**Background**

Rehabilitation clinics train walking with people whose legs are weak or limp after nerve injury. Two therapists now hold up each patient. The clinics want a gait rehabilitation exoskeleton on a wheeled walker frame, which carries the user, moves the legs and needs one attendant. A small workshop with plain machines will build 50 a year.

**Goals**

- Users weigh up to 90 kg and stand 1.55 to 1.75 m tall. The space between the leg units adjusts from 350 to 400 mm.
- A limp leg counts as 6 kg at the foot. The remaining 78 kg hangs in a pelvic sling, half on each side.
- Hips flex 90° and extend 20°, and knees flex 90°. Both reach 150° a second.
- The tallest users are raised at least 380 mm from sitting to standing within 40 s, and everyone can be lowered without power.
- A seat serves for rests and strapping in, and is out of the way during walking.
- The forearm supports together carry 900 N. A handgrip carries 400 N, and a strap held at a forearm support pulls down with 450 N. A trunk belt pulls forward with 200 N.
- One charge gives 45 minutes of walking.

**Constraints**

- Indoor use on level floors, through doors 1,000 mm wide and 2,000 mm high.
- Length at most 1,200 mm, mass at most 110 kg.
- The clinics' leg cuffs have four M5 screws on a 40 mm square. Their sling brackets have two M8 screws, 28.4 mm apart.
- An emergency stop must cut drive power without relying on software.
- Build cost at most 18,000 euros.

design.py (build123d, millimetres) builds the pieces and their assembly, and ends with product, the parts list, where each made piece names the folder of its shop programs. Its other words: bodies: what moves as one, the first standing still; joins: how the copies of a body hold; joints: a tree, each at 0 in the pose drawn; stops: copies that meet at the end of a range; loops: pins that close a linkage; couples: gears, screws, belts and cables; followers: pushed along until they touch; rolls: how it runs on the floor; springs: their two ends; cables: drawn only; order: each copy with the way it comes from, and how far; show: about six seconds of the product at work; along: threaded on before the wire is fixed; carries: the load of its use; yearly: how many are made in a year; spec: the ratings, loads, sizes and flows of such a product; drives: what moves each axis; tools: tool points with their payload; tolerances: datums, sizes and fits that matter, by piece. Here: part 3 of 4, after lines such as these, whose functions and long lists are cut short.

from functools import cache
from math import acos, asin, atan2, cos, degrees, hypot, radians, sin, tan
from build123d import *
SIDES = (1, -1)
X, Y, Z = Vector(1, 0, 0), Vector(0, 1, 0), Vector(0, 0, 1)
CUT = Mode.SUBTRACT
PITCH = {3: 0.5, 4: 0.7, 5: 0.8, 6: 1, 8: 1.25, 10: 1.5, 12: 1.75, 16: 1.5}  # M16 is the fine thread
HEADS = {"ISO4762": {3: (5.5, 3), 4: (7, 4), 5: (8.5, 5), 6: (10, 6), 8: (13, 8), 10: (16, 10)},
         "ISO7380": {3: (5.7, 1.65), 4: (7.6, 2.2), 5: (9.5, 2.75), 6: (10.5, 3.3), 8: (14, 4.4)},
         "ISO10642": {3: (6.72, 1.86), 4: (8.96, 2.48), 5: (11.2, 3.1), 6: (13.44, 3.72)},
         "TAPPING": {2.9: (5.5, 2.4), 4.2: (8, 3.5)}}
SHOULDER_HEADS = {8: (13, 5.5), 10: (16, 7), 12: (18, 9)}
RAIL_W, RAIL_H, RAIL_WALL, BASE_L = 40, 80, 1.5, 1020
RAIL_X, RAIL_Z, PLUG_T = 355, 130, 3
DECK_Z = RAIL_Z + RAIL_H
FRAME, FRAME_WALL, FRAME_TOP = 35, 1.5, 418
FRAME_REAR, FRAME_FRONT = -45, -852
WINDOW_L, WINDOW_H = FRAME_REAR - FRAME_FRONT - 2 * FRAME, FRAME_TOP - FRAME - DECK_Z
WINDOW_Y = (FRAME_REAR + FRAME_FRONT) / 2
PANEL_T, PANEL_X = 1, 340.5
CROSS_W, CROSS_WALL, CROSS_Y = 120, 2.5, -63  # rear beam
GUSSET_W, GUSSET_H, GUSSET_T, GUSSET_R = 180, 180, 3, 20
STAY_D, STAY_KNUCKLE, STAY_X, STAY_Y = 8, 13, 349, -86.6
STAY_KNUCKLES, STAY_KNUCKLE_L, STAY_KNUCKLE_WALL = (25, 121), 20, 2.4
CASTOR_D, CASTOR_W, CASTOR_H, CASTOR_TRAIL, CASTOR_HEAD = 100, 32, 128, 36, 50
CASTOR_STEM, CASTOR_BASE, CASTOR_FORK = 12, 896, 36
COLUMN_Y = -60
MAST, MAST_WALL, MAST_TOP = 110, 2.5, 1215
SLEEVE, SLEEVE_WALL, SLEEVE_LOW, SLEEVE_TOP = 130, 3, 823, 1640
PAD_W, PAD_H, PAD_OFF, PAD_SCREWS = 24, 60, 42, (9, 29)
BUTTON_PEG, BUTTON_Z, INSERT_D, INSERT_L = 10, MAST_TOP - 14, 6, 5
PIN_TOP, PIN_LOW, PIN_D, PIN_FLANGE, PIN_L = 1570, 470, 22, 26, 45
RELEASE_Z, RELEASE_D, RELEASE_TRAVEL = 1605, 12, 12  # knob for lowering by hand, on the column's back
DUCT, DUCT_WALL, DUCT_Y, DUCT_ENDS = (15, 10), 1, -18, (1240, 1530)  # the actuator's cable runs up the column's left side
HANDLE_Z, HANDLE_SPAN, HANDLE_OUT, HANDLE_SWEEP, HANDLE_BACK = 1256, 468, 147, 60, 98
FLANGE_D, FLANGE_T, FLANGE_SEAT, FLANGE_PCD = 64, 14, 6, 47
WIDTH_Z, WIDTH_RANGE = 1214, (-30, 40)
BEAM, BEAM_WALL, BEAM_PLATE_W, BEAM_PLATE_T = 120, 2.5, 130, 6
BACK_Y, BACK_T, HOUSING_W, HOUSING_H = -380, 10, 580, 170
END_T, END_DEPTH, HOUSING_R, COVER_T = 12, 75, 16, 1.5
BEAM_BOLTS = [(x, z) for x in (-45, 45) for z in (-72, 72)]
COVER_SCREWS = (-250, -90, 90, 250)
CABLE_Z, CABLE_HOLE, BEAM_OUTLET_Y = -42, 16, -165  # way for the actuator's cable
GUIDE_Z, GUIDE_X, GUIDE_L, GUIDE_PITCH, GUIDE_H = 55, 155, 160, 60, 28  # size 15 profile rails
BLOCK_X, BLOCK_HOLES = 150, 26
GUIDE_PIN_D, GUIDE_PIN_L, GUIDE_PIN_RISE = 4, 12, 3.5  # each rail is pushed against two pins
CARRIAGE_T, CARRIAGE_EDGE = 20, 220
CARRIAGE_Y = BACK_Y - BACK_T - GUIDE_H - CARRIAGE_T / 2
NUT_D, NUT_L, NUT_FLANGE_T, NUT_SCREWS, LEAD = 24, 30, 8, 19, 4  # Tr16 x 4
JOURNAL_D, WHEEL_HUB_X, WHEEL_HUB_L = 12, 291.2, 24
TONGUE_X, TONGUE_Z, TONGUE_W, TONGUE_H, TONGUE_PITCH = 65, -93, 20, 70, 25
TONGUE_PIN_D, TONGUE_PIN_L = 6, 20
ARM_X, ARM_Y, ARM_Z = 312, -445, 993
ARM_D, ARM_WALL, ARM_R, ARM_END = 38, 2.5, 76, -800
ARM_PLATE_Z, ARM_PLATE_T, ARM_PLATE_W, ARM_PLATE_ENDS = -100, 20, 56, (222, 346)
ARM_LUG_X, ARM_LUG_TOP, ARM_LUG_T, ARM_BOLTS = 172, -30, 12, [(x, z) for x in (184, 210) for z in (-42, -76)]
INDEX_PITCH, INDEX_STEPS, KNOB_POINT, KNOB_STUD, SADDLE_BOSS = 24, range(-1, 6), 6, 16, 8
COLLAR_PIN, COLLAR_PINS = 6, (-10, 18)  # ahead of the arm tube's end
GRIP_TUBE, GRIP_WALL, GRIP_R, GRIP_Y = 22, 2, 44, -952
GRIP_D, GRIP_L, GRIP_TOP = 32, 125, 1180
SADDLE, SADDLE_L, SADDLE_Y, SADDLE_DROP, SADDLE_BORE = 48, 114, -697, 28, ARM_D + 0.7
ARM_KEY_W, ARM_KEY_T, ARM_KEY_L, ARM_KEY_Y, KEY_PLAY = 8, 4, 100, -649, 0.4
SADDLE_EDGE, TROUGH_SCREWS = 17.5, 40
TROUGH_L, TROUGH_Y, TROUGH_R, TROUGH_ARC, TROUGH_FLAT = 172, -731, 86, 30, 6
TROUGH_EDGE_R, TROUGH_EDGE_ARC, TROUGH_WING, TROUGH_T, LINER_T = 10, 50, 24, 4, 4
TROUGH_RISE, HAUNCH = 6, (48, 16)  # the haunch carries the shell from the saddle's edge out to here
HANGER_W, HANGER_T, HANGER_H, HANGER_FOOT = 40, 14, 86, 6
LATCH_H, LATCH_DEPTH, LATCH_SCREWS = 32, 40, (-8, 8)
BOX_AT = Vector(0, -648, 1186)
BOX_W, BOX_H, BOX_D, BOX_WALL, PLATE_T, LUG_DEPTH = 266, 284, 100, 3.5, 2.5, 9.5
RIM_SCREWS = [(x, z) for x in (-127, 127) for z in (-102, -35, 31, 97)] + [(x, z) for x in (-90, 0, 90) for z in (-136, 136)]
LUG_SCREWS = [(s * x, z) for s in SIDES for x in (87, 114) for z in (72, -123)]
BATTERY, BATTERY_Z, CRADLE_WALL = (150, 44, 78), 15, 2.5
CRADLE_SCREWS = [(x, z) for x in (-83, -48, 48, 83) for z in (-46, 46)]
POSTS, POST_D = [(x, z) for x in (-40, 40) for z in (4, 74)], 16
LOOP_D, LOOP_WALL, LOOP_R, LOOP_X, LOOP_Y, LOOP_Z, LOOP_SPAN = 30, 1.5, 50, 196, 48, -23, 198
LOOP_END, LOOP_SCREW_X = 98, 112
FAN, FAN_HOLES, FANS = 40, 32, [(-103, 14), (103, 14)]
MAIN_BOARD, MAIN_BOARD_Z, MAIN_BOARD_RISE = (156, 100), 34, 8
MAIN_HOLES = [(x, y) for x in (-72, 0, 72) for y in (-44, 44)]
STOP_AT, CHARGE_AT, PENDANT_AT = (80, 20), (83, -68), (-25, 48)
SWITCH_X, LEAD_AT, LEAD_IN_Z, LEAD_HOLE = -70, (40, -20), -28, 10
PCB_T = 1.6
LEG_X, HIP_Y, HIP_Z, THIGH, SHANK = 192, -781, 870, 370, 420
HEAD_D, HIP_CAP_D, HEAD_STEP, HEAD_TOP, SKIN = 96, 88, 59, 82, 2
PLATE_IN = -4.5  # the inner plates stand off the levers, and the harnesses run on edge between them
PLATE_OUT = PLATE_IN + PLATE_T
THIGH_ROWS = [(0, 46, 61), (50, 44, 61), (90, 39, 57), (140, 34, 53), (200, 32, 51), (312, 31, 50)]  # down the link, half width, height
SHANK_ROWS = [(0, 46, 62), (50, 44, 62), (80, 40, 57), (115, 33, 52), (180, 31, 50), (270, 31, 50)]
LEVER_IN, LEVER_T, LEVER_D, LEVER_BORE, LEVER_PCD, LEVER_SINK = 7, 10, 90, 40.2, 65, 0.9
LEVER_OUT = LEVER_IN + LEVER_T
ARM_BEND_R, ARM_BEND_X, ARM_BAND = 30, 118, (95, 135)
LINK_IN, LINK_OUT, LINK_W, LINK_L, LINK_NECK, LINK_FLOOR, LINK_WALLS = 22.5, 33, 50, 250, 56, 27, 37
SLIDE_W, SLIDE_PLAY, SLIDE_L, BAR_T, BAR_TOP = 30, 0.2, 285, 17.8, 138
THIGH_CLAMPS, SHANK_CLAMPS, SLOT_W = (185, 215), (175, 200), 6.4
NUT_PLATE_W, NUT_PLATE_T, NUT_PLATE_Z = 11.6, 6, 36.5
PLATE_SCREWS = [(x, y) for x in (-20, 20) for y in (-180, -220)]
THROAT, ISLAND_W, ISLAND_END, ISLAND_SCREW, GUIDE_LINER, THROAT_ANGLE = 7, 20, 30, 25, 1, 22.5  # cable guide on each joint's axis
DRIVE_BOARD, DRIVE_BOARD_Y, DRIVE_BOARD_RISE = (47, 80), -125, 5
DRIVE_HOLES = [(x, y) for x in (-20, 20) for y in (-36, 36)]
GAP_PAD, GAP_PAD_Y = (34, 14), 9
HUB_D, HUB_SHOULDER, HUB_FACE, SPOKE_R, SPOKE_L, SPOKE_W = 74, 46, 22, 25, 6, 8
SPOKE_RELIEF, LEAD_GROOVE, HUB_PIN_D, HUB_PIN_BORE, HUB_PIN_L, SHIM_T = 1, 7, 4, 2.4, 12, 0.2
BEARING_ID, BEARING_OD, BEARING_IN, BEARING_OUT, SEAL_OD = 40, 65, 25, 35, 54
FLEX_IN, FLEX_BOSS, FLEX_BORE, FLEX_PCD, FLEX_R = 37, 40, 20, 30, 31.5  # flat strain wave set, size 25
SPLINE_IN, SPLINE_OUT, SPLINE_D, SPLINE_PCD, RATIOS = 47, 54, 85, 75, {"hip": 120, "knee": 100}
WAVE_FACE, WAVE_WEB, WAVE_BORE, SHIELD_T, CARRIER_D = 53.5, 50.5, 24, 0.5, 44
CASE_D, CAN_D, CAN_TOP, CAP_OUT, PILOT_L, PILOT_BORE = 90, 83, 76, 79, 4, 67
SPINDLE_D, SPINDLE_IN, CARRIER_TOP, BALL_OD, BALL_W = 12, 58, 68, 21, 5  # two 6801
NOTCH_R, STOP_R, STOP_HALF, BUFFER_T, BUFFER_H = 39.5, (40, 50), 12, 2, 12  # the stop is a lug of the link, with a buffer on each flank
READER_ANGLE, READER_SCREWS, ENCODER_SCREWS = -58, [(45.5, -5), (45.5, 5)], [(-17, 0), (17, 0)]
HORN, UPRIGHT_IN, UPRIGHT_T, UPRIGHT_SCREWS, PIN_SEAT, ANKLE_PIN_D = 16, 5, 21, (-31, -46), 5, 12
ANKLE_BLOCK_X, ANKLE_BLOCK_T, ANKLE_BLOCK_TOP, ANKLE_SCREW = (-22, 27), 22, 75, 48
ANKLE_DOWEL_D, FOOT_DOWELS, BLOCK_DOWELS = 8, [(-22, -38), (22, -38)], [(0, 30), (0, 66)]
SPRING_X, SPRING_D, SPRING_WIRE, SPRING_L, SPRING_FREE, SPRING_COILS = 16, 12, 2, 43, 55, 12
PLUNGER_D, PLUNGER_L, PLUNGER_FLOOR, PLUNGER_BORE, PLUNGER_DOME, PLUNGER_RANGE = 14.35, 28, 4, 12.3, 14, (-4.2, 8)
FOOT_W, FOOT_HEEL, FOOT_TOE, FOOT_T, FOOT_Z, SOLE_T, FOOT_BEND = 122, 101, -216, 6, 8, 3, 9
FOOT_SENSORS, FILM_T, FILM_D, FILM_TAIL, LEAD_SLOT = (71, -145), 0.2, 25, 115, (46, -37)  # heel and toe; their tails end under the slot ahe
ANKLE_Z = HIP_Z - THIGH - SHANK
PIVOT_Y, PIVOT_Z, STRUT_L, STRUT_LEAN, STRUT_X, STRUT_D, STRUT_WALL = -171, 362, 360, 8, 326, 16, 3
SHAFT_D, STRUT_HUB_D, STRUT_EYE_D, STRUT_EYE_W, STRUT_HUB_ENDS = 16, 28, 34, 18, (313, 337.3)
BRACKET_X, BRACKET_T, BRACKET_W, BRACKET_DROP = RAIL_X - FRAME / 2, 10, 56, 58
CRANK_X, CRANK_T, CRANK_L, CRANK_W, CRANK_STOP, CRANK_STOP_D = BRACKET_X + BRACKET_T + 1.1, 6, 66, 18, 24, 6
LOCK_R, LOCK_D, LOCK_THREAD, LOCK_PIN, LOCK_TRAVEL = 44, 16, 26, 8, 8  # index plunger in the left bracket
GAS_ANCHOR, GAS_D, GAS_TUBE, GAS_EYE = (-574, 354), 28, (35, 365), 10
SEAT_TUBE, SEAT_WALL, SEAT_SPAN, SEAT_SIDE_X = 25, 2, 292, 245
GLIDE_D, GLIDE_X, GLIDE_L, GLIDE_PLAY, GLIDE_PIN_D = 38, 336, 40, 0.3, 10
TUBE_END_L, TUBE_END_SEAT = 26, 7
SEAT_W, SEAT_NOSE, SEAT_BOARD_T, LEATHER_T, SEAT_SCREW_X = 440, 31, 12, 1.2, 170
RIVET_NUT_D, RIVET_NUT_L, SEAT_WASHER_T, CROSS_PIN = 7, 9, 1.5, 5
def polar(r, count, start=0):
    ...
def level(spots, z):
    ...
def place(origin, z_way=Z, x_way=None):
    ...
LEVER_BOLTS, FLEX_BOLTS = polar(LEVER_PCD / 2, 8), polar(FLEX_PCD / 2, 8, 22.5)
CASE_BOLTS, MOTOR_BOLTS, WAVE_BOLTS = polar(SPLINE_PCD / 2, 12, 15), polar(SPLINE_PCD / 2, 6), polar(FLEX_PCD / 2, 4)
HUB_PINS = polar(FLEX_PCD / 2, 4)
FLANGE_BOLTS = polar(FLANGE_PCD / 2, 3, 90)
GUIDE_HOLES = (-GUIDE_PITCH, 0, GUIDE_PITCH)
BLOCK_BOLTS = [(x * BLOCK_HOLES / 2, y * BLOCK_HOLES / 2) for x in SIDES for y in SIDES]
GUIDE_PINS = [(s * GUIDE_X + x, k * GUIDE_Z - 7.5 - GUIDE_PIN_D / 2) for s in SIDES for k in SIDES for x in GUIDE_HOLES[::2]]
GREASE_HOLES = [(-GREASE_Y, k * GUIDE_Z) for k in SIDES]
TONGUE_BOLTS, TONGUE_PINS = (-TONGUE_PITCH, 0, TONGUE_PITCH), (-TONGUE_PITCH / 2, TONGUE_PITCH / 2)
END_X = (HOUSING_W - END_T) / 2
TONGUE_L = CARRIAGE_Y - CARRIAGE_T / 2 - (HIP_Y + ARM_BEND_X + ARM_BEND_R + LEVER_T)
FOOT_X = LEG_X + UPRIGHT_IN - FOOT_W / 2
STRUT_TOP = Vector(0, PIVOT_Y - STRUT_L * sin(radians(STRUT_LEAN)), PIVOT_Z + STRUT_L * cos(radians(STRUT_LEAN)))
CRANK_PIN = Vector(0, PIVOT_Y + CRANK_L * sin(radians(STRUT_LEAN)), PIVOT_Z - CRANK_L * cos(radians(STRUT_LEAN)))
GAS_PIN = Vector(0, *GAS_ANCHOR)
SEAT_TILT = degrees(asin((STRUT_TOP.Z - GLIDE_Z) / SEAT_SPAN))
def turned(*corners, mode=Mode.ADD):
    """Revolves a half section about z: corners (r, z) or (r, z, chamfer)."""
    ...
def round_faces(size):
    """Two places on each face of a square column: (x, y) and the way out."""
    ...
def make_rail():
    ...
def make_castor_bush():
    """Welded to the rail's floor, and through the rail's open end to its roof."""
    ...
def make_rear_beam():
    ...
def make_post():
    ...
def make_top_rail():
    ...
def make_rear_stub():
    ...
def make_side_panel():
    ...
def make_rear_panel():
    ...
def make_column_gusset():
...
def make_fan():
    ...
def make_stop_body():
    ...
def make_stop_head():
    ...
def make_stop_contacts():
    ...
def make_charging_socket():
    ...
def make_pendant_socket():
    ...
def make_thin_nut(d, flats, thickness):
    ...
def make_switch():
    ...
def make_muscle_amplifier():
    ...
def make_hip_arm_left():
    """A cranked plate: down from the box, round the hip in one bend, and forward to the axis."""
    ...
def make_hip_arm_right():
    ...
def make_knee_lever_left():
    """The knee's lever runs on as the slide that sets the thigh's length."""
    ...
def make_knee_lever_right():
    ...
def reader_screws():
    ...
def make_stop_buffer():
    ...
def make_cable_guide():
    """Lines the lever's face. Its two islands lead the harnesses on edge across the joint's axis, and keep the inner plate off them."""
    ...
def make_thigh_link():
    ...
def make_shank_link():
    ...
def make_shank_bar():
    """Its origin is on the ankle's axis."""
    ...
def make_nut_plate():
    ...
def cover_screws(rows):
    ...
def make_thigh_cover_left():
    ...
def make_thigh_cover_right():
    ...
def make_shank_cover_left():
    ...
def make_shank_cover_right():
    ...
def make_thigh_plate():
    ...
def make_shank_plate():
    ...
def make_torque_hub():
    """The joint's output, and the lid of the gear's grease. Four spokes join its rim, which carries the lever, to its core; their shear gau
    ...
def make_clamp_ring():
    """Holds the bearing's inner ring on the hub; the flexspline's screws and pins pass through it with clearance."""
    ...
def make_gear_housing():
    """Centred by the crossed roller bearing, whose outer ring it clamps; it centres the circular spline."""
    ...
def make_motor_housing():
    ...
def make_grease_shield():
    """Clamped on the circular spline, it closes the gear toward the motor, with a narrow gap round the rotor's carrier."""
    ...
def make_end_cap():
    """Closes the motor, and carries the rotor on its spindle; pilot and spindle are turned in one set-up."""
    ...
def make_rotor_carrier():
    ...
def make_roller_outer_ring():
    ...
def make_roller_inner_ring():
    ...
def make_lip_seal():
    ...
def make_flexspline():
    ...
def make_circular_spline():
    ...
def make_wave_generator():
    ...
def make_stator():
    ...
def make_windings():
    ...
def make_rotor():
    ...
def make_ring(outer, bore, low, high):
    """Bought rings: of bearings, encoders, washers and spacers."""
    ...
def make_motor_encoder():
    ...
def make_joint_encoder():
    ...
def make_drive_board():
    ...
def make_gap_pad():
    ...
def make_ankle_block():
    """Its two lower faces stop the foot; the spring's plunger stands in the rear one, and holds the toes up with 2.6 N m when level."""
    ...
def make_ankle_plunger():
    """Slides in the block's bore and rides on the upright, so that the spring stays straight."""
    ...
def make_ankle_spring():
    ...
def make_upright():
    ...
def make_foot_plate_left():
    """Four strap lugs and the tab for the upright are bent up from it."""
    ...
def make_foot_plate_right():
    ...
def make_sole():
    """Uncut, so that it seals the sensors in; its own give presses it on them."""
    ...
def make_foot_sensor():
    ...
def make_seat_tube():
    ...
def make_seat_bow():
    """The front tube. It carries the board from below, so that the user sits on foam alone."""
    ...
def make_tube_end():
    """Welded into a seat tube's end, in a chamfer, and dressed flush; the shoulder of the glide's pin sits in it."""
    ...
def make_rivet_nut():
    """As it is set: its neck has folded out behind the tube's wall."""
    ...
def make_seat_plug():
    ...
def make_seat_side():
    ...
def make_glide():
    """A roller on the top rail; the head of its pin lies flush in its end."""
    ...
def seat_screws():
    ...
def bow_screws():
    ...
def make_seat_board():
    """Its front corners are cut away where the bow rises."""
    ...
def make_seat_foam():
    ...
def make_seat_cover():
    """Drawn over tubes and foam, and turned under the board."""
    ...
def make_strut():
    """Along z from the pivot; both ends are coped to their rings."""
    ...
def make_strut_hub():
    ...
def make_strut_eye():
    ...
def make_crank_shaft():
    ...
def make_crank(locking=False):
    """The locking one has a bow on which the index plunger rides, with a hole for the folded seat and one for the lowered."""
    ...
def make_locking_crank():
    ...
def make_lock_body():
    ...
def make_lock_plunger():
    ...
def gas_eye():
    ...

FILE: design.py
def make_gas_tube():
    start, end = GAS_TUBE
    with BuildPart() as tube:
        turned((0, 0), (4, 0), (4, start), (GAS_D / 2, start, 3), (GAS_D / 2, end, 3), (4.05, end), (4.05, end - 30), (12, end - 30), (12, start + 6), (0, start + 6))
        gas_eye()
    return tube.part


def make_gas_rod():
    with BuildPart() as rod:
        turned((0, 0), (4, 0), (4, 200), (11.9, 200), (11.9, 212), (0, 212))
        gas_eye()
    return rod.part


# ---------------------------------------------------------------- standard parts

def make_screw(name):
    """A screw by its standard's name, such as ISO4762 M4x12."""
    kind, size = name.split()
    d, length = (float(v) for v in size.lstrip("M").split("x"))
    r, tip = d / 2, min(0.12 * d, 0.6)
    with BuildPart() as screw:
        if kind == "ISO4026":
            turned((0, -length), (r, -length, tip), (r, 0), (0, 0))
        else:
            wide, high = HEADS[kind][d]
            head = {"ISO4762": [(r, 0), (wide / 2, 0), (wide / 2, high, 0.1 * d), (0, high)], "ISO10642": [(r, -high), (wide / 2, 0), (0, 0)]}.get(
                kind, [(r, 0), (wide / 2, 0), (wide / 2, 0.2 * high), (0.4 * wide, 0.68 * high), (0.25 * wide, high), (0, high)])
            turned((0, -length), (r, -length, tip), *head)
        with BuildSketch(Plane.XY.offset(screw.part.bounding_box().max.Z)):
            RegularPolygon((0.4 if kind == "ISO4762" else 0.27) * d, 6, major_radius=False)
        extrude(amount=-0.4 * d, mode=CUT)
    return screw.part


def make_dowel(d, length):
    with BuildPart() as dowel:
        turned((0, 0), (d / 2, 0, 0.1 * d), (d / 2, length, 0.1 * d), (0, length))
    return dowel.part


def make_shoulder_screw(d, length, size, thread):
    """ISO 7379. Its origin is where the shoulder bears on the work."""
    wide, high = SHOULDER_HEADS[d]
    with BuildPart() as screw:
        turned((0, -thread), (size / 2, -thread, 0.6), (size / 2, 0), (d / 2 - 0.02, 0), (d / 2 - 0.02, length), (wide / 2, length), (wide / 2, length + high, 0.6), (0, length + high))
        with BuildSketch(Plane.XY.offset(length + high)):
            RegularPolygon(d / 4, 6, major_radius=False)
        extrude(amount=-0.4 * d, mode=CUT)
    return screw.part


def make_grommet(hole, wall, tail, bore):
    """Its flange lies on z = 0, and its lip catches behind the wall."""
    r = hole / 2 - 0.1
    with BuildPart() as grommet:
        turned((bore / 2, 1), (r + 2, 1, 0.5), (r + 2, 0), (r, 0), (r, -wall - 0.1), (r + 0.8, -wall - 0.1), (r - 0.4, -wall - tail), (bore / 2, -wall - tail))
    return grommet.part


def make_flanged_bush(bore, length, flange):
    with BuildPart() as bush:
        turned((bore / 2 + 0.01, 1 - length), (bore / 2 + 1, 1 - length, 0.3), (bore / 2 + 1, 0), (flange / 2, 0), (flange / 2, 1), (bore / 2 + 0.01, 1))
    return bush.part


FASTENERS = {  # name: standard, finish. All machine screws are set with medium threadlocker; those that clamp the legs' lengths have a locking patch
    "Pad screw": ("ISO7380 M5x8", "zinc steel"), "Handle screw": ("ISO7380 M5x14", "zinc steel"), "Upper pin screw": ("ISO4762 M10x90", "blackened steel"),
    "Lower pin screw": ("ISO4762 M10x70", "blackened steel"), "Beam bolt": ("ISO4762 M8x16", "zinc steel"), "Post screw": ("ISO10642 M6x20", "zinc steel"),
    "Guide screw": ("ISO4762 M4x18", "blackened steel"), "Block screw": ("ISO4762 M4x25", "blackened steel"), "Carriage bolt": ("ISO4762 M8x35", "blackened steel"),
    "Nut screw": ("ISO4762 M5x16", "blackened steel"), "End plate screw": ("ISO7380 M5x20", "zinc steel"), "Grease screw": ("ISO7380 M8x10", "zinc steel"), "Handwheel screw": ("ISO7380 M4x10", "zinc steel"),
    "Housing screw": ("ISO7380 M4x8", "zinc steel"), "Arm bolt": ("ISO4762 M8x25", "blackened steel"),
    "Trough screw": ("ISO7380 M4x10", "zinc steel"), "Hanger screw": ("ISO7380 M4x12", "blackened steel"),
    "Rack screw": ("ISO4762 M4x50", "blackened steel"), "Box screw": ("ISO7380 M6x20", "zinc steel"), "Loop screw": ("TAPPING 4.2x13", "zinc steel"),
    "Fan screw": ("TAPPING 2.9x13", "zinc steel"), "Main board screw": ("TAPPING 2.9x9.5", "zinc steel"), "Rim screw": ("TAPPING 2.9x9.5", "grey steel"),
    "Lug screw": ("TAPPING 2.9x9.5", "bright steel"), "Cradle screw": ("TAPPING 2.9x9.5", "bright steel"), "Hip arm bolt": ("ISO7380 M8x25", "blackened steel"),
    "Lever screw": ("ISO10642 M5x14", "blackened steel"), "Flexspline screw": ("ISO4762 M4x12", "blackened steel"), "Wave screw": ("ISO4762 M3x8", "blackened steel"),
    "Spline screw": ("ISO4762 M3x30", "blackened steel"), "Motor screw": ("ISO10642 M3x30", "blackened steel"), "Spindle screw": ("ISO7380 M4x8", "blackened steel"), "Encoder screw": ("ISO10642 M3x8", "zinc steel"),
    "Reader screw": ("ISO10642 M3x12", "zinc steel"), "Drive board screw": ("ISO7380 M3x12", "zinc steel"),
    "Cap screw": ("ISO7380 M4x10", "blackened steel"), "Cover screw": ("TAPPING 2.9x9.5", "blackened steel"), "Thigh plate screw": ("ISO7380 M4x10", "bright steel"),
    "Island screw": ("ISO4762 M3x10", "zinc steel"), "Shank plate screw": ("ISO7380 M4x10", "blackened steel"), "Thigh clamp screw": ("ISO7380 M6x20", "zinc steel"), "Shank clamp screw": ("ISO4762 M6x20", "zinc steel"),
    "Ankle block screw": ("ISO4762 M8x25", "blackened steel"), "Foot screw": ("ISO7380 M6x20", "bright steel"),
    "Seat screw": ("ISO7380 M5x25", "zinc steel"), "Bow screw": ("ISO10642 M5x20", "zinc steel"),
}


@cache
def fastener(name):
    return make_screw(FASTENERS[name][0])


def screws(name, frames, spots, out=Z):
    """Copies of a fastener at spots of each frame, with their heads toward out."""
    return [frame * place(p, out) * fastener(name) for frame in frames for p in spots]


def copies(piece, places):
    return [where * piece for where in places]


# ---------------------------------------------------------------- places

WORLD = [Location()]
HIPS, KNEES, ANKLES = ([place((s * LEG_X, HIP_Y, z), X * s, Y * s) for s in SIDES] for z in (HIP_Z, HIP_Z - THIGH, ANKLE_Z))
DRIVES = HIPS + KNEES
DRIVE_BOARDS = [f * Pos(0, DRIVE_BOARD_Y, LINK_FLOOR) for f in HIPS] + [f * Pos(0, DRIVE_BOARD_Y, LINK_IN) * Rot(0, 180, 0) for f in KNEES]
THROATS = [f * Rot(0, 0, s * k * THROAT_ANGLE) for k, frames in ((-1, HIPS), (1, KNEES)) for s, f in zip(SIDES, frames)]
CASTOR_SPOTS = [(s * RAIL_X, (k * CASTOR_BASE - BASE_L) / 2, k) for s in SIDES for k in SIDES]
CASTORS = [place((x, y, CASTOR_H), Z, Y * k) for x, y, k in CASTOR_SPOTS]
AXLES = [f * place((CASTOR_TRAIL, 0, CASTOR_D / 2 - CASTOR_H), Y) for f in CASTORS]
PINS = [((0, COLUMN_Y, PIN_TOP), SLEEVE / 2), ((0, COLUMN_Y, PIN_LOW), MAST / 2)]
RELEASE = place((0, COLUMN_Y + SLEEVE / 2, RELEASE_Z), Y)
CABLE_PORTS = [(BEAM / 2, BEAM_OUTLET_Y, WIDTH_Z + CABLE_Z), (SLEEVE / 2, DUCT_Y, RELEASE_Z)]
BACK = place((0, BACK_Y, WIDTH_Z), -Y, X)
CARRIAGES = [place((0, CARRIAGE_Y, WIDTH_Z), Y * -s, X * s) for s in SIDES]
SPINDLES = [place((0, CARRIAGE_Y, WIDTH_Z), X * s, Y * s) for s in SIDES]
GUIDE_SPOTS = [(s, k * GUIDE_Z) for s in SIDES for k in SIDES]

SADDLES = [Pos(s * ARM_X, SADDLE_Y, ARM_Z) for s in SIDES]
HANGERS = [f * Pos(0, 0, -SADDLE_DROP) for f in SADDLES]
KNOBS = [f * place((-s * (ARM_D / 2 + KNOB_STUD), 0, 0), X * -s) for f, s in zip(SADDLES, SIDES)]
ARM_LUG_Y = CARRIAGE_Y - (CARRIAGE_T + ARM_LUG_T) / 2
COLLARS = [place((s * ARM_X, ARM_END, ARM_Z), -Y, X) for s in SIDES]
BOX, FACE = Pos(BOX_AT), place(BOX_AT, -Y, X)
MAIN = place(BOX_AT + (0, BOX_D - BOX_WALL - MAIN_BOARD_RISE, MAIN_BOARD_Z), -Y, X)
PACK = place(BOX_AT + Z * BATTERY_Z, Y, X)
SOCKETS = [BOX * place((-BOX_W / 2, *CHARGE_AT), -X), BOX * place((*PENDANT_AT, -BOX_H / 2), -Z)]
STOP = BOX * Pos(*STOP_AT, BOX_H / 2)
AMPLIFIER = HIPS[0] * Pos(ARM_BEND_X - 20, sum(ARM_BAND) / 2 + 1, LEVER_OUT)
FEET = [Pos(s * FOOT_X, HIP_Y, FOOT_Z) for s in SIDES]
FILMS = [f * place((0, y, 0), Z, (s * LEAD_SLOT[0], LEAD_SLOT[1] - y, 0)) for f, s in zip(FEET, SIDES) for y in FOOT_SENSORS]
ANKLE_MID = LEG_X + LINK_FLOOR - ANKLE_BLOCK_T / 2
PLUNGERS = [Pos(s * ANKLE_MID, HIP_Y + SPRING_X, ANKLE_Z + HORN) for s in SIDES]
SEAT = Pos(STRUT_TOP) * Rot(SEAT_TILT, 0, 0)
GLIDES = [SEAT * place((s * GLIDE_X, y, 0), X * s, Y) for s in SIDES for y in (0, -SEAT_SPAN)]
STRUT_WAY = (STRUT_TOP - Vector(0, PIVOT_Y, PIVOT_Z)).normalized()
PIVOTS = [place((s * STRUT_X, PIVOT_Y, PIVOT_Z), X * s, STRUT_WAY.cross(X * s)) for s in SIDES]
LOCK = place(Vector(BRACKET_X + BRACKET_T - LOCK_THREAD, PIVOT_Y, PIVOT_Z) - STRUT_WAY * LOCK_R, -X)
GAS_X, GAS_WAY = CRANK_X + CRANK_T + GAS_EYE / 2, (CRANK_PIN - GAS_PIN).normalized()

if __name__ == "__main__":
    assembly = Compound(children=[
        *copies(make_rear_beam(), [place((RAIL_W / 2 - RAIL_X, CROSS_Y, RAIL_Z + RAIL_H / 2), X, Y)]),  # Rear beam
        *copies(make_rail(), [place((s * RAIL_X, -PLUG_T, RAIL_Z + RAIL_H / 2), -Y, X) for s in SIDES]),  # Rail
        *copies(make_castor_bush(), CASTORS),  # Castor bush
        *copies(make_post(), [place((s * RAIL_X, y - k * FRAME / 2, DECK_Z), Z, Y * k) for s in SIDES for k, y in zip(SIDES, (FRAME_REAR, FRAME_FRONT))]),  # Post
        *copies(make_top_rail(), [place((s * RAIL_X, FRAME_REAR, FRAME_TOP - FRAME / 2), -Y, Z) for s in SIDES]),  # Top rail
        *copies(make_mast(), [Pos(0, COLUMN_Y, DECK_Z)]),  # Mast
        *copies(make_rear_stub(), [place((s * MAST / 2, FRAME_REAR - FRAME / 2, FRAME_TOP - FRAME / 2), X * s, Z) for s in SIDES]),  # Rear stub
        *copies(make_column_gusset(), [place((0, COLUMN_Y - MAST / 2, DECK_Z + GUSSET_H / 2), -Y, X)]),  # Column gusset
        *copies(make_side_panel(), [place((s * (PANEL_X + PANEL_T / 2) - PANEL_T / 2, WINDOW_Y, DECK_Z + WINDOW_H / 2), X, Y) for s in SIDES]),  # Side panel
        *copies(make_rear_panel(), [place((s * (PANEL_X + GUSSET_W / 2) / 2, COLUMN_Y - MAST / 2, DECK_Z + WINDOW_H / 2), -Y, X) for s in SIDES]),  # Rear panel
        *copies(make_stay(), [Pos(s * STAY_X, STAY_Y, DECK_Z) for s in SIDES]),  # Stay
        *copies(make_stay_collar(), [Pos(s * STAY_X, STAY_Y, DECK_Z + z) for s in SIDES for z in STAY_KNUCKLES]),  # Stay collar
        *copies(make_pivot_bracket(), [place((s * (BRACKET_X + BRACKET_T / 2), PIVOT_Y, PIVOT_Z), X, Y) for s in SIDES]),  # Pivot bracket
        *copies(make_spring_lug(), [place(GAS_PIN + X * s * (CRANK_X + CRANK_T / 2), X, Y) for s in SIDES]),  # Spring lug
        *copies(make_rail_plug(), [place((s * RAIL_X, (k * (BASE_L - 2 * PLUG_T) - BASE_L) / 2, RAIL_Z + RAIL_H / 2), Y * k, X) for s in SIDES for k in SIDES]),  # Rail plug
        *copies(make_castor_head(), CASTORS[0::2]),  # Rear castor head
        *copies(make_castor_fork(True), CASTORS[0::2]),  # Rear castor fork
        *copies(make_castor_wheel(), AXLES[0::2]),  # Rear castor wheel
        *copies(make_castor_head(), CASTORS[1::2]),  # Front castor head
        *copies(make_castor_fork(), CASTORS[1::2]),  # Front castor fork
        *copies(make_castor_wheel(), AXLES[1::2]),  # Front castor wheel
        *copies(make_slide_button(), [place(at + (0, COLUMN_Y, BUTTON_Z), out) for at, out in round_faces(MAST)]),  # Slide button

        *copies(make_sleeve(), [Pos(0, COLUMN_Y, SLEEVE_LOW)]),  # Sleeve
        *copies(make_column_cap(), [Pos(0, COLUMN_Y, SLEEVE_TOP)]),  # Column cap
        *copies(make_slide_pad(), [place(at + (0, COLUMN_Y, SLEEVE_LOW), -out, out.cross(Z)) for at, out in round_faces(SLEEVE - 2 * SLEEVE_WALL)]),  # Slide pad
        *copies(make_ring(INSERT_D, 5, -INSERT_L, 0), [place(at + (0, COLUMN_Y, SLEEVE_LOW + z), out) for at, out in round_faces(SLEEVE - 2 * SLEEVE_WALL) for z in PAD_SCREWS]),  # Pad insert
        *[s for at, out in round_faces(SLEEVE) for s in screws("Pad screw", WORLD, [at + (0, COLUMN_Y, SLEEVE_LOW + z) for z in PAD_SCREWS], out)],  # Pad screw
        *copies(make_actuator_case(), [Pos(0, COLUMN_Y, PIN_TOP)]),  # Actuator case
        *copies(make_actuator_rod(), [Pos(0, COLUMN_Y, PIN_LOW)]),  # Actuator rod
        RELEASE * make_release_bush(),  # Release bush-1
        RELEASE * make_release_knob(),  # Release knob-1
        place((SLEEVE / 2 + DUCT[1] / 2, DUCT_Y, DUCT_ENDS[0]), Z, Y) * make_cable_duct(),  # Cable duct-1
        *copies(make_pin_sleeve(), [place(X * half + at, X) for at, half in PINS]),  # Pin sleeve
        *copies(make_pin_nut(), [place(X * -half + at, -X) for at, half in PINS]),  # Pin nut
        *screws("Upper pin screw", WORLD, [(SLEEVE / 2 - 10, COLUMN_Y, PIN_TOP)], X),  # Upper pin screw
        *screws("Lower pin screw", WORLD, [(MAST / 2 - 10, COLUMN_Y, PIN_LOW)], X),  # Lower pin screw
        *copies(make_handle(), [place((s * SLEEVE / 2, COLUMN_Y, HANDLE_Z), Z * s, X * s) for s in SIDES]),  # Handle
        *copies(make_handle_flange(), handle_flanges()),  # Handle flange
        *copies(make_rivet_nut(), [f * place(p, -Z) for f in handle_flanges() for p in level(FLANGE_BOLTS, 0)]),  # Handle nut
        *screws("Handle screw", handle_flanges(), level(FLANGE_BOLTS, FLANGE_SEAT)),  # Handle screw

        *copies(make_beam(), [place((0, COLUMN_Y - SLEEVE / 2, WIDTH_Z), -Y, X)]),  # Beam
        *copies(make_beam_plate(), [BACK * Pos(0, 0, -BEAM_PLATE_T)]),  # Beam plate
        *copies(make_back_plate(), [BACK]),  # Back plate
        *copies(make_grommet(CABLE_HOLE, BACK_T, 3, 13), [BACK * Pos(0, CABLE_Z, BACK_T)]),  # Beam grommet
        *copies(make_grommet(LEAD_HOLE, SLEEVE_WALL, 3, 6), [place(p, X) for p in CABLE_PORTS]),  # Column grommet
        *screws("Beam bolt", [BACK], level(BEAM_BOLTS, -BEAM_PLATE_T), -Z),  # Beam bolt
        *copies(make_box_post(), [place((x, BACK_Y - BACK_T, BOX_AT.Z + z), -Y) for x, z in POSTS]),  # Box post
        *screws("Post screw", WORLD, [(x, BACK_Y, BOX_AT.Z + z) for x, z in POSTS], Y),  # Post screw
        *copies(make_dowel(GUIDE_PIN_D, GUIDE_PIN_L), [BACK * Pos(*p) for p in level(GUIDE_PINS, BACK_T + GUIDE_PIN_RISE - GUIDE_PIN_L)]),  # Guide pin
        *copies(make_guide_rail(), [BACK * Pos(s * GUIDE_X, z, BACK_T) for s, z in GUIDE_SPOTS]),  # Guide rail
        *copies(make_guide_block(), [BACK * Pos(s * BLOCK_X, z, BACK_T) for s, z in GUIDE_SPOTS]),  # Guide block
        *screws("Guide screw", [BACK], [(s * GUIDE_X + x, z, BACK_T + 9.7) for s, z in GUIDE_SPOTS for x in GUIDE_HOLES]),  # Guide screw
        *copies(make_carriage(), CARRIAGES),  # Carriage
        *screws("Block screw", [BACK], [(s * BLOCK_X + x, z + y, BACK_T + GUIDE_H + CARRIAGE_T) for s, z in GUIDE_SPOTS for x, y in BLOCK_BOLTS]),  # Block screw
        *copies(make_tongue(), [BACK * Pos(s * TONGUE_X, TONGUE_Z, BACK_T + GUIDE_H + CARRIAGE_T) for s in SIDES]),  # Tongue
        *screws("Carriage bolt", [BACK], [(s * TONGUE_X, TONGUE_Z + z, BACK_T + GUIDE_H) for s in SIDES for z in TONGUE_BOLTS], -Z),  # Carriage bolt
        *copies(make_dowel(TONGUE_PIN_D, TONGUE_PIN_L), [BACK * Pos(s * TONGUE_X, TONGUE_Z + z, BACK_T + GUIDE_H + CARRIAGE_T + end - TONGUE_PIN_L / 2) for s in SIDES for end in (0, TONGUE_L) for z in TONGUE_PINS]),  # Tongue pin
        *copies(make_lead_screw(), SPINDLES),  # Lead screw
        *copies(make_lead_nut(), [f * Pos(0, 0, CARRIAGE_EDGE) for f in SPINDLES]),  # Lead nut
        *screws("Nut screw", SPINDLES, [(0, k * NUT_SCREWS, CARRIAGE_EDGE + NUT_FLANGE_T) for k in SIDES]),  # Nut screw
        *copies(make_end_plate(), [place((s * END_X, BACK_Y - BACK_T, WIDTH_Z), X, Y) for s in SIDES]),  # End plate
        *screws("End plate screw", [BACK], [(s * END_X, z, 0) for s, z in GUIDE_SPOTS], -Z),  # End plate screw
        *[screw for s in SIDES for screw in screws("Grease screw", [place((s * END_X, BACK_Y - BACK_T, WIDTH_Z), X, Y)], level(GREASE_HOLES, s * END_T / 2), Z * s)],  # Grease screw
        *copies(make_flanged_bush(JOURNAL_D, 6, 20), [f * place((0, 0, END_X + k * END_T / 2), Z * k) for f in SPINDLES for k in SIDES]),  # Screw bush
        *copies(make_key(), [f * Pos(0, 0, WHEEL_HUB_X) for f in SPINDLES]),  # Key
        *copies(make_handwheel(), [f * Pos(0, 0, WHEEL_HUB_X) for f in SPINDLES]),  # Handwheel
        *copies(make_ring(15, 4.3, 0, 1.2), [f * Pos(0, 0, WHEEL_HUB_X + WHEEL_HUB_L) for f in SPINDLES]),  # Handwheel washer
        *screws("Handwheel screw", SPINDLES, [(0, 0, WHEEL_HUB_X + WHEEL_HUB_L + 1.2)]),  # Handwheel screw
        *copies(make_housing_cover(), [Pos(0, BACK_Y, WIDTH_Z)]),  # Housing cover
        *screws("Housing screw", [BACK], [(x, HOUSING_H / 2 + COVER_T, BACK_T / 2) for x in COVER_SCREWS], Y),  # Housing screw

        *copies(make_arm_plate(), [place((s * ARM_X, ARM_Y, WIDTH_Z + ARM_PLATE_Z), Z * s, X * s) for s in SIDES]),  # Arm plate
        *copies(make_arm_lug(), [place((0, ARM_LUG_Y, WIDTH_Z), Y * -s, X * s) for s in SIDES]),  # Arm lug
        *screws("Arm bolt", WORLD, [(s * x, ARM_LUG_Y - ARM_LUG_T / 2, WIDTH_Z + z) for s in SIDES for x, z in ARM_BOLTS], -Y),  # Arm bolt
        Pos(ARM_X, ARM_Y, ARM_Z) * make_arm_tube_left(),  # Arm tube left-1
        Pos(-ARM_X, ARM_Y, ARM_Z) * make_arm_tube_right(),  # Arm tube right-1
        *copies(make_arm_key(), [Pos(s * ARM_X, ARM_KEY_Y, ARM_Z - ARM_D / 2) for s in SIDES]),  # Arm key
        *copies(make_arm_plug(), [Pos(s * ARM_X, ARM_Y, WIDTH_Z + ARM_PLATE_Z + ARM_PLATE_T / 2) for s in SIDES]),  # Arm plug
        *copies(make_saddle(), [f * Rot(0, 0, 90 - 90 * s) for f, s in zip(SADDLES, SIDES)]),  # Saddle
        *copies(make_star_knob(), KNOBS),  # Star knob
        *copies(make_trough(), [Pos(s * ARM_X, TROUGH_Y, ARM_Z + SADDLE / 2) for s in SIDES]),  # Trough
        *screws("Trough screw", SADDLES, level(trough_screws(), SADDLE / 2 + 4)),  # Trough screw
        *copies(make_trough_liner(), [Pos(s * ARM_X, TROUGH_Y, ARM_Z + SADDLE / 2 + TROUGH_RISE + LINER_T) for s in SIDES]),  # Trough liner
        *copies(make_hanger(), HANGERS),  # Hanger
        *screws("Hanger screw", HANGERS, [(s * SADDLE_EDGE, 0, -HANGER_FOOT) for s in SIDES], -Z),  # Hanger screw
        *copies(make_rack(), [f * place((0, -HANGER_W / 2, -HANGER_H), -X, -Y) for f in HANGERS]),  # Rack
        *copies(make_latch(), [f * place((0, -HANGER_W / 2, hanger_screws()[0] - LATCH_SCREWS[0]), -X, -Y) for f in HANGERS]),  # Latch
        *screws("Rack screw", HANGERS, [(0, HANGER_W / 2, z) for z in hanger_screws()], Y),  # Rack screw
        *copies(make_collar(), COLLARS),  # Collar
        *copies(make_ring(COLLAR_PIN, 3.6, -22.5, 22.5), [f * place((0, 0, z), Y) for f in COLLARS for z in COLLAR_PINS]),  # Collar pin
        *copies(make_grip_tube(), [Pos(s * ARM_X, GRIP_Y, ARM_Z) for s in SIDES]),  # Grip tube
        *copies(make_grip(), [Pos(s * ARM_X, GRIP_Y, GRIP_TOP) for s in SIDES]),  # Grip

        *copies(make_box_shell(), [BOX]),  # Box shell
        *copies(make_grommet(LEAD_HOLE, BOX_WALL, 3, 6), [BOX * place((0, BOX_D, LEAD_IN_Z), Y)]),  # Lift cord grip
        *copies(make_grommet(LEAD_HOLE, BOX_WALL, 3, 4), [BOX * place((BOX_W / 2, *LEAD_AT), X)]),  # Lead cord grip
        *copies(make_ring(18, 6.4, 0, 1.6), [BOX * place((x, BOX_D - BOX_WALL, z), -Y) for x, z in POSTS]),  # Box washer
        *screws("Box screw", [BOX], [(x, BOX_D - BOX_WALL - 1.6, z) for x, z in POSTS], -Y),  # Box screw
        *copies(make_loop(), [BOX * place((0, LOOP_Y, LOOP_Z), Z * s, X * s) for s in SIDES]),  # Loop
        *screws("Loop screw", [BOX], [(s * LOOP_SCREW_X, LOOP_Y + LOOP_D / 2 + 5, z) for s, z in loop_ends()], Y),  # Loop screw
        *copies(make_fan(), [BOX * place((x, BOX_D - BOX_WALL, z), -Y, X) for x, z in FANS]),  # Fan
        *screws("Fan screw", [BOX], [(x, BOX_D, z) for x, z in fan_screws()], Y),  # Fan screw
        *copies(make_stop_body(), [STOP]),  # Stop body
        *copies(make_stop_head(), [STOP]),  # Stop head
        *copies(make_stop_contacts(), [STOP]),  # Stop contacts
        *copies(make_switch(), [BOX * switch_seat()]),  # Switch
        *copies(make_charging_socket(), SOCKETS[:1]),  # Charging socket
        *copies(make_pendant_socket(), SOCKETS[1:]),  # Pendant socket
        *copies(make_thin_nut(12, 15, 3), [f * Pos(0, 0, -wall - 3) for f, wall in zip([*SOCKETS, RELEASE], (BOX_WALL, BOX_WALL, SLEEVE_WALL))]),  # Socket nut
        *copies(make_main_board(), [MAIN]),  # Main board
        *screws("Main board screw", [MAIN], level(MAIN_HOLES, PCB_T)),  # Main board screw
        *copies(make_face_plate(), [FACE]),  # Face plate
        *copies(make_battery(), [PACK]),  # Battery
        *copies(make_battery_cradle(), [PACK]),  # Battery cradle
        *screws("Cradle screw", [FACE], [(x, BATTERY_Z + z, PLATE_T) for x, z in CRADLE_SCREWS]),  # Cradle screw
        *screws("Rim screw", [FACE], level(RIM_SCREWS, PLATE_T)),  # Rim screw
        *screws("Lug screw", [FACE], level(LUG_SCREWS, PLATE_T)),  # Lug screw

        HIPS[0] * make_hip_arm_left(),  # Hip arm left-1
        HIPS[1] * make_hip_arm_right(),  # Hip arm right-1
        *screws("Hip arm bolt", WORLD, [(s * TONGUE_X, HIP_Y + ARM_BEND_X + ARM_BEND_R, WIDTH_Z + TONGUE_Z + z) for s in SIDES for z in TONGUE_BOLTS], -Y),  # Hip arm bolt
        AMPLIFIER * make_muscle_amplifier(),  # Muscle amplifier-1
        KNEES[0] * make_knee_lever_left(),  # Knee lever left-1
        KNEES[1] * make_knee_lever_right(),  # Knee lever right-1
        *copies(make_thigh_link(), HIPS),  # Thigh link
        *copies(make_shank_link(), KNEES),  # Shank link
        *screws("Thigh clamp screw", HIPS, [(0, -y, LEVER_IN) for y in THIGH_CLAMPS], -Z),  # Thigh clamp screw
        *screws("Shank clamp screw", KNEES, [(0, -y, LINK_IN) for y in SHANK_CLAMPS], -Z),  # Shank clamp screw
        *copies(make_nut_plate(), [f * Pos(0, -sum(SHANK_CLAMPS) / 2, NUT_PLATE_Z) for f in KNEES]),  # Nut plate
        *copies(make_shank_bar(), ANKLES),  # Shank bar

        *copies(make_torque_hub(), DRIVES),  # Torque hub
        *screws("Lever screw", DRIVES, level(LEVER_BOLTS, LEVER_IN + LEVER_SINK), -Z),  # Lever screw
        *copies(make_cable_guide(), THROATS),  # Cable guide
        *screws("Island screw", THROATS, level(polar(ISLAND_SCREW, 2), PLATE_OUT + 4), -Z),  # Island screw
        *copies(make_ring(34, 12, LEVER_OUT - 6, LEVER_OUT - 2), DRIVES),  # Gauge amplifier
        *copies(make_ring(HUB_D + 4, HUB_D + 0.04, LEVER_OUT + 0.5, HUB_FACE - 0.5), DRIVES),  # Joint encoder ring
        *copies(make_joint_encoder(), [f * Rot(0, 0, READER_ANGLE) for f in DRIVES]),  # Joint encoder
        *screws("Reader screw", DRIVES, level(reader_screws(), LEVER_OUT + 0.5), -Z),  # Reader screw
        *copies(make_stop_buffer(), [f * Rot(0, 0, s * STOP_HALF - 90) * Pos(sum(STOP_R) / 2, s * BUFFER_T / 2, LEVER_IN + 0.5) for f in DRIVES for s in SIDES]),  # Stop buffer
        *copies(make_lip_seal(), DRIVES),  # Lip seal
        *copies(make_ring(BEARING_OD - 0.2, SEAL_OD + 3, BEARING_IN - SHIM_T, BEARING_IN), DRIVES),  # Outer shim
        *copies(make_ring(HUB_SHOULDER - 1, BEARING_ID + 0.2, BEARING_IN - SHIM_T, BEARING_IN), DRIVES),  # Inner shim
        *copies(make_roller_outer_ring(), DRIVES),  # Roller outer ring
        *copies(make_roller_inner_ring(), DRIVES),  # Roller inner ring
        *copies(make_clamp_ring(), DRIVES),  # Clamp ring
        *copies(make_gear_housing(), DRIVES),  # Gear housing
        *copies(make_flexspline(), HIPS),  # Hip flexspline
        *copies(make_flexspline(), KNEES),  # Knee flexspline
        *screws("Flexspline screw", DRIVES, level(FLEX_BOLTS, FLEX_IN + 3)),  # Flexspline screw
        *copies(make_ring(HUB_PIN_D, HUB_PIN_BORE, 0, HUB_PIN_L), [f * Pos(*p) for f in DRIVES for p in level(HUB_PINS, FLEX_IN + 3 - HUB_PIN_L)]),  # Hub pin
        *copies(make_circular_spline(), HIPS),  # Hip circular spline
        *copies(make_circular_spline(), KNEES),  # Knee circular spline
        *screws("Spline screw", DRIVES, level(CASE_BOLTS, SPLINE_OUT)),  # Spline screw
        *copies(make_wave_generator(), HIPS),  # Hip wave generator
        *copies(make_wave_generator(), KNEES),  # Knee wave generator
        *screws("Wave screw", DRIVES, level(WAVE_BOLTS, WAVE_WEB), -Z),  # Wave screw
        *copies(make_grease_shield(), DRIVES),  # Grease shield
        *copies(make_motor_housing(), DRIVES),  # Motor housing
        *copies(make_stator(), DRIVES),  # Stator
        *copies(make_windings(), DRIVES),  # Windings
        *copies(make_rotor(), DRIVES),  # Rotor
        *copies(make_rotor_carrier(), DRIVES),  # Rotor carrier
        *copies(make_ring(BALL_OD, 15, 0, BALL_W), [f * Pos(0, 0, SPINDLE_IN + k * BALL_W) for f in DRIVES for k in (0, 1)]),  # Ball outer ring
        *copies(make_ring(14.9, SPINDLE_D, 0, BALL_W), [f * Pos(0, 0, SPINDLE_IN + k * BALL_W) for f in DRIVES for k in (0, 1)]),  # Ball inner ring
        *copies(make_ring(14.8, SPINDLE_D + 0.2, CARRIER_TOP, CARRIER_TOP + 0.5), DRIVES),  # Wave washer
        *copies(make_ring(14.6, 4.3, SPINDLE_IN - 1.2, SPINDLE_IN), DRIVES),  # Spindle washer
        *screws("Spindle screw", DRIVES, [(0, 0, SPINDLE_IN - 1.2)], -Z),  # Spindle screw
        *copies(make_ring(30, 23, CARRIER_TOP, CAN_TOP - 4), DRIVES),  # Motor encoder ring
        *copies(make_motor_encoder(), DRIVES),  # Motor encoder
        *screws("Encoder screw", DRIVES, level(ENCODER_SCREWS, CAP_OUT)),  # Encoder screw
        *copies(make_end_cap(), DRIVES),  # End cap
        *screws("Motor screw", DRIVES, level(MOTOR_BOLTS, CAP_OUT)),  # Motor screw
        *copies(make_drive_board(), [f * Pos(0, 0, DRIVE_BOARD_RISE) for f in DRIVE_BOARDS]),  # Drive board
        *copies(make_gap_pad(), [f * Pos(0, GAP_PAD_Y, 0) for f in DRIVE_BOARDS]),  # Gap pad
        *copies(make_ring(6, 3.2, 0, DRIVE_BOARD_RISE), [f * Pos(*p) for f in DRIVE_BOARDS for p in DRIVE_HOLES]),  # Board spacer
        *screws("Drive board screw", DRIVE_BOARDS, level(DRIVE_HOLES, DRIVE_BOARD_RISE + PCB_T)),  # Drive board screw

        HIPS[0] * make_thigh_cover_left(),  # Thigh cover left-1
        HIPS[1] * make_thigh_cover_right(),  # Thigh cover right-1
        KNEES[0] * make_shank_cover_left(),  # Shank cover left-1
        KNEES[1] * make_shank_cover_right(),  # Shank cover right-1
        *screws("Cap screw", DRIVES, [(0, 0, HEAD_TOP)]),  # Cap screw
        *copies(make_thigh_plate(), HIPS),  # Thigh plate
        *copies(make_shank_plate(), KNEES),  # Shank plate
        *screws("Thigh plate screw", HIPS, level(PLATE_SCREWS, PLATE_IN), -Z),  # Thigh plate screw
        *screws("Shank plate screw", KNEES, level(PLATE_SCREWS, PLATE_IN), -Z),  # Shank plate screw

        *screws("Cover screw", HIPS, level(cover_screws(THIGH_ROWS), PLATE_IN), -Z),  # Cover screw
        *screws("Cover screw", KNEES, level(cover_screws(SHANK_ROWS), PLATE_IN), -Z),  # Cover screw

        *copies(make_ankle_block(), [place((s * ANKLE_MID, HIP_Y, ANKLE_Z), X, Y) for s in SIDES]),  # Ankle block
        *screws("Ankle block screw", ANKLES, [(0, ANKLE_SCREW, LINK_FLOOR + BAR_T - 8.3)]),  # Ankle block screw
        *copies(make_dowel(ANKLE_DOWEL_D, 30), [f * place(p, -Z) for f in ANKLES for p in level(BLOCK_DOWELS, LINK_FLOOR + BAR_T)]),  # Block dowel
        *copies(make_ankle_plunger(), PLUNGERS),  # Ankle plunger
        *copies(make_ankle_spring(), [f * Pos(0, 0, PLUNGER_FLOOR) for f in PLUNGERS]),  # Ankle spring
        *copies(make_screw("ISO4026 M16x12"), [f * Pos(0, 0, ANKLE_BLOCK_TOP - HORN) for f in PLUNGERS]),  # Spring screw
        *copies(make_flanged_bush(ANKLE_PIN_D, 9, 20), [f * place((0, 0, z), Z * k) for f in ANKLES for k, z in zip(SIDES, (LINK_FLOOR + BAR_T, LINK_FLOOR))]),  # Ankle bush
        *copies(make_shoulder_screw(ANKLE_PIN_D, 25, 10, 16), [f * Pos(0, 0, UPRIGHT_IN + UPRIGHT_T - PIN_SEAT) for f in ANKLES]),  # Ankle pin
        *copies(make_upright(), ANKLES),  # Upright
        FEET[0] * make_foot_plate_left(),  # Foot plate left-1
        FEET[1] * make_foot_plate_right(),  # Foot plate right-1
        *screws("Foot screw", ANKLES, [(0, y, UPRIGHT_IN - FOOT_T) for y in UPRIGHT_SCREWS], -Z),  # Foot screw
        *copies(make_dowel(ANKLE_DOWEL_D, 20), [f * Pos(*p) for f in ANKLES for p in level(FOOT_DOWELS, UPRIGHT_IN - FOOT_T)]),  # Foot dowel
        *copies(make_sole(), [f * place((0, 0, -SOLE_T / 2), Z * s, X * s) for f, s in zip(FEET, SIDES)]),  # Sole
        *copies(make_foot_sensor(), FILMS),  # Foot sensor

        SEAT * place((0, 0, 0), X, Y) * make_seat_tube(),  # Seat tube-1
        SEAT * Pos(0, -SEAT_SPAN, 0) * make_seat_bow(),  # Seat bow-1
        *copies(make_tube_end(), [f * Pos(0, 0, -GLIDE_PLAY) for f in GLIDES]),  # Tube end
        *copies(make_seat_side(), [SEAT * place((s * SEAT_SIDE_X, 8, -SEAT_TUBE), -Y, X) for s in SIDES]),  # Seat side
        *copies(make_seat_plug(), [SEAT * place((s * SEAT_SIDE_X, y, -SEAT_TUBE), way, X) for s in SIDES for y, way in ((8, Y), (-SEAT_SPAN - 8, -Y))]),  # Seat plug
        *copies(make_rivet_nut(), [SEAT * Pos(*p) for p in level(seat_screws(), -SEAT_TUBE / 2)] + [SEAT * place(p, -Z) for p in level(bow_screws(), -SEAT_TUBE / 2 - SEAT_BOARD_T)]),  # Rivet nut
        *copies(make_glide(), GLIDES),  # Glide
        *copies(make_shoulder_screw(GLIDE_PIN_D, GLIDE_L, 8, 13), [f * Pos(0, 0, -GLIDE_PLAY - TUBE_END_SEAT) for f in GLIDES]),  # Glide pin
        *copies(make_seat_board(), [SEAT * Pos(0, 0, -SEAT_TUBE / 2 - SEAT_BOARD_T)]),  # Seat board
        *screws("Bow screw", [SEAT], level(bow_screws(), -SEAT_TUBE / 2)),  # Bow screw
        *copies(make_seat_foam(), [SEAT]),  # Seat foam
        *copies(make_seat_cover(), [SEAT]),  # Seat cover
        *copies(make_ring(20, 5.3, -SEAT_WASHER_T, 0), [SEAT * Pos(*p) for p in level(seat_screws(), -SEAT_TUBE / 2 - SEAT_BOARD_T - LEATHER_T)]),  # Seat washer
        *screws("Seat screw", [SEAT], level(seat_screws(), -SEAT_TUBE / 2 - SEAT_BOARD_T - LEATHER_T - SEAT_WASHER_T), -Z),  # Seat screw
        *copies(make_strut(), [place((s * STRUT_X, PIVOT_Y, PIVOT_Z), STRUT_WAY, X) for s in SIDES]),  # Strut
        *copies(make_strut_hub(), PIVOTS),  # Strut hub
        *copies(make_strut_eye(), [f * Pos(0, STRUT_L, 0) for f in PIVOTS]),  # Strut eye
        *copies(make_crank_shaft(), PIVOTS),  # Crank shaft
        PIVOTS[0] * Pos(0, 0, CRANK_X - STRUT_X) * make_locking_crank(),  # Locking crank-1
        PIVOTS[1] * Pos(0, 0, CRANK_X - STRUT_X) * make_crank(),  # Crank-1
        LOCK * make_lock_body(),  # Lock body-1
        LOCK * make_lock_plunger(),  # Lock plunger-1
        LOCK * Pos(0, 0, BRACKET_T - LOCK_THREAD) * make_thin_nut(LOCK_D, 24, 8),  # Lock nut-1
        *copies(make_ring(CROSS_PIN, 3, -STRUT_HUB_D / 2, STRUT_HUB_D / 2), [f * Rot(0, 90, 0) for f in PIVOTS]),  # Spring pin
        *copies(make_flanged_bush(SHAFT_D, BRACKET_T, 24), [f * Pos(0, 0, BRACKET_X + BRACKET_T - STRUT_X) for f in PIVOTS]),  # Pivot bush
        *copies(make_dowel(CRANK_STOP_D, 16), [place((s * (BRACKET_X + 1), PIVOT_Y + crank_stop()[0], PIVOT_Z + crank_stop()[1]), X * s) for s in SIDES]),  # Crank stop
        *copies(make_gas_tube(), [place(GAS_PIN + X * s * GAS_X, GAS_WAY, X) for s in SIDES]),  # Gas tube
        *copies(make_gas_rod(), [place(CRANK_PIN + X * s * GAS_X, -GAS_WAY, X) for s in SIDES]),  # Gas rod
        *copies(make_shoulder_screw(8, GAS_EYE, 6, CRANK_T), [place(at + X * s * (CRANK_X + CRANK_T), X * s) for s in SIDES for at in (GAS_PIN, CRANK_PIN)]),  # Gas pin
    ])

# ---------------------------------------------------------------- the product

STEEL, ALUMINIUM, ALLOY, SHEET, ACETAL = "mild steel S235", "aluminium 6061-T6", "aluminium 7075-T6", "aluminium 5052-H32", "acetal (POM)"
WHITE, BLACK, DARK, BROWN = "#f2eee8 paint", "#18181a paint", "#26252a paint", "#503730 paint"
ANODISED = "#18181a anodised aluminium"
MADE = [
    (STEEL, WHITE, "Rear beam, Rail, Castor bush, Post, Top rail, Rear stub, Column gusset, Side panel, Rear panel, Stay, Stay collar, Pivot bracket, Spring lug, Handle, Handle flange, "
                   "Beam, Beam plate, Arm key, Seat side, Tube end, Strut hub, Strut eye"),
    ("structural steel S355", WHITE, "Mast, Sleeve, Arm lug, Arm plate, Arm tube left, Arm tube right, Grip tube, Seat tube, Seat bow, Strut, Crank shaft, Crank, Locking crank"),
    (STEEL, "blackened steel", "Pin sleeve, Pin nut, Nut plate"),
    ("structural steel S700MC", BLACK, "Hip arm left, Hip arm right"),
    ("alloy steel 42CrMo4", "blackened steel", "Torque hub"),  # from bar that is sold hardened and tempered
    ("steel C45", "bright steel", "Rotor carrier"),  # grows with its bearings when the motor warms
    ("stainless steel 304", "stainless steel", "Clamp ring, Grease shield"),
    ("spring steel", "spring steel", "Ankle spring"),
    (ALUMINIUM, WHITE, "Back plate, End plate, Carriage, Saddle"),
    (ALUMINIUM, "aluminium", "Box post, Tongue, Gear housing, Motor housing, End cap, Rack"),
    (ALUMINIUM, BLACK, "Hanger, Latch, Collar"),
    (ALUMINIUM, ANODISED, "Ankle block, Upright"),
    (STEEL, BROWN, "Loop"),
    (ALLOY, ANODISED, "Knee lever left, Knee lever right, Thigh link, Shank link, Shank bar"),
    (SHEET, WHITE, "Housing cover"),
    (SHEET, "#2f2b28 paint", "Face plate"),
    (SHEET, DARK, "Thigh plate, Shank plate, Foot plate left, Foot plate right"),
    (ACETAL, "white plastic", "Slide button, Slide pad, Glide, Ankle plunger"),
    ("PA12", WHITE, "Trough, Thigh cover left, Thigh cover right, Shank cover left, Shank cover right"),
    ("PA12", "#2f2b28 plastic", "Box shell, Battery cradle, Cable guide"),
    ("foam", "#4d3930 foam", "Trough liner"),
    ("foam", "#4d342d foam", "Seat foam"),
    ("leather", "#4d342d leather", "Seat cover"),
    ("plywood", "#4d342d paint", "Seat board"),
    ("rubber", "black rubber", "Sole"),
    ("FR4", "green", "Main board, Drive board"),
]


def bought(name, material, finish, grams, *threads):
    return {"bought": name, "material": material, "finish": finish, "grams": grams, **({"threads": list(threads)} if threads else {})}


def thread(d, start, end, male=False, pitch=None):
    """Along z, or between two points."""
    ends = [list(p) if isinstance(p, tuple) else [0, 0, p] for p in (start, end)]
    return {"male": male, "d": d, "pitch": pitch or PITCH[d], "from": ends[0], "to": ends[1]}


CASTOR_KINDS = {"Rear": "swivel castor 100 x 32 with brake, threaded stem M12 x 25, 80 kg", "Front": "swivel castor 100 x 32, threaded stem M12 x 25, 80 kg"}
ACTUATOR = "inline linear actuator 24 V 8 A, 3000 N, 15 mm/s, stroke 440, self-locking, with end switches, 10-turn position potentiometer and braked quick release"
RELEASE_PULL = "red pull knob with return spring and Bowden cable, for a 12 mm hole, travel 12"
INDEX_PLUNGER = "index plunger M16 x 1.5, pin 8, travel 8, with spring"
GUIDE = "profile rail and carriage 15, standard, 160 long, 11.4 kN"
SPINDLE = "trapezoidal lead screw Tr16x4 with machined ends and bronze flange nut"
STOP_BUTTON = "emergency stop button for a 16 mm hole, 30 mm head, yellow collar, 2 NC, 24 V 3 A"
MOTOR = "frameless torque motor 70 x 10, bore 40, 0.73 N m, 0.95 at peak, 3500 rpm, 24 V"
REDUCERS = {name.title(): f"strain wave reducer, flat component set 25, {ratio} to 1, 75 N m mean, 110 at peak" for name, ratio in RATIOS.items()}
MOTOR_RATED, MOTOR_PEAK, MOTOR_RPM, EFFICIENCY = 0.73, 0.95, 3500, 0.75
ROLLER_BEARING = "crossed roller bearing 40 x 65 x 10, greased, 276 N m"
MOTOR_ENCODER = "magnetic encoder ring and reader 30, bore 23, 4096 steps, 5 V"
JOINT_ENCODER = "magnetic encoder ring and reader 78, bore 74, absolute 16 bit, 5 V"
GAS_SPRING = "gas traction spring with eyes 8/28, stroke 100, 150 N"
BOUGHT = {
    "Rail plug": bought("tube end plug for tube 80 x 40 x 1.5", "LDPE", "#f2eee8 plastic", 16),
    "Arm plug": bought("soft tube end plug for round tube 38 x 2.5", "rubber", "#f2eee8 rubber", 7),
    "Seat plug": bought("tube end plug for tube 25 x 25 x 1.5", "LDPE", "#f2eee8 plastic", 3),
    "Beam grommet": bought("push-in cable grommet for a 16 mm hole in a 10 mm wall", "rubber", "black rubber", 1.6),
    "Column grommet": bought("push-in cord grip for a 10 mm hole in a 3 mm wall, cable 6", "rubber", "black rubber", 0.5),
    "Cable duct": bought("self-adhesive cable duct 15 x 10", "PVC", "#f2eee8 plastic", 18),
    "Lift cord grip": bought("push-in cord grip for a 10 mm hole, cable 6", "rubber", "black rubber", 0.6),
    "Lead cord grip": bought("push-in cord grip for a 10 mm hole, cable 4", "rubber", "black rubber", 0.6),
    **{name: {**bought("blind rivet nut M5, flush head, for a 7 mm hole", "zinc steel", "zinc steel", 1.5, thread(5, 0, RIVET_NUT_L)), "set": True} for name in ("Rivet nut", "Handle nut")},
    "Pad insert": {"bought": "INSERT M5x5", "finish": "brass"},
    "Seat washer": bought("large washer M5, 20 x 1.5", "zinc steel", "zinc steel", 3.4),
    "Collar pin": bought("coiled spring pin ISO 8748 6 x 45", "spring steel", "blackened steel", 6.4),
    "Hub pin": bought("coiled spring pin ISO 8748 4 x 12", "spring steel", "blackened steel", 0.8),
    "Glide pin": bought("shoulder screw 10 x 40, M8, ISO 7379, 12.9", "alloy steel 12.9", "blackened steel", 39.5, thread(8, 0, -13, True)),
    "Stop buffer": bought("self-adhesive polyurethane pad 10 x 12 x 2, 95 Shore A", "rubber", "black rubber", 0.3),
    **{name: bought(f"hardened dowel pin ISO 8734 {size}, 60 HRC", "bearing steel", "ground steel", grams) for name, size, grams in (
        ("Crank stop", "6 x 16", 3.5), ("Guide pin", "4 x 12", 1.2), ("Tongue pin", "6 x 20", 4.4), ("Foot dowel", "8 x 20", 7.8), ("Block dowel", "8 x 30", 11.8))},
    "Column cap": bought("tube end plug for tube 130 x 130 x 3", "LDPE", "#f2eee8 plastic", 90),
    **{f"{end} castor head": bought(name, "zinc steel", "zinc steel", 82, thread(CASTOR_STEM, 0, 25, True)) for end, name in CASTOR_KINDS.items()},
    **{f"{end} castor fork": bought(name, "zinc steel", "zinc steel", 170) for end, name in CASTOR_KINDS.items()},
    **{f"{end} castor wheel": bought(name, "rubber", "#232122 rubber", 230) for end, name in CASTOR_KINDS.items()},
    "Actuator case": bought(ACTUATOR, "aluminium and steel", "aluminium", 2700),
    "Actuator rod": bought(ACTUATOR, "stainless steel", "chrome", 900),
    "Release bush": bought(RELEASE_PULL, "brass", "nickel", 25, thread(RELEASE_D, -26, 0, True, 1)),
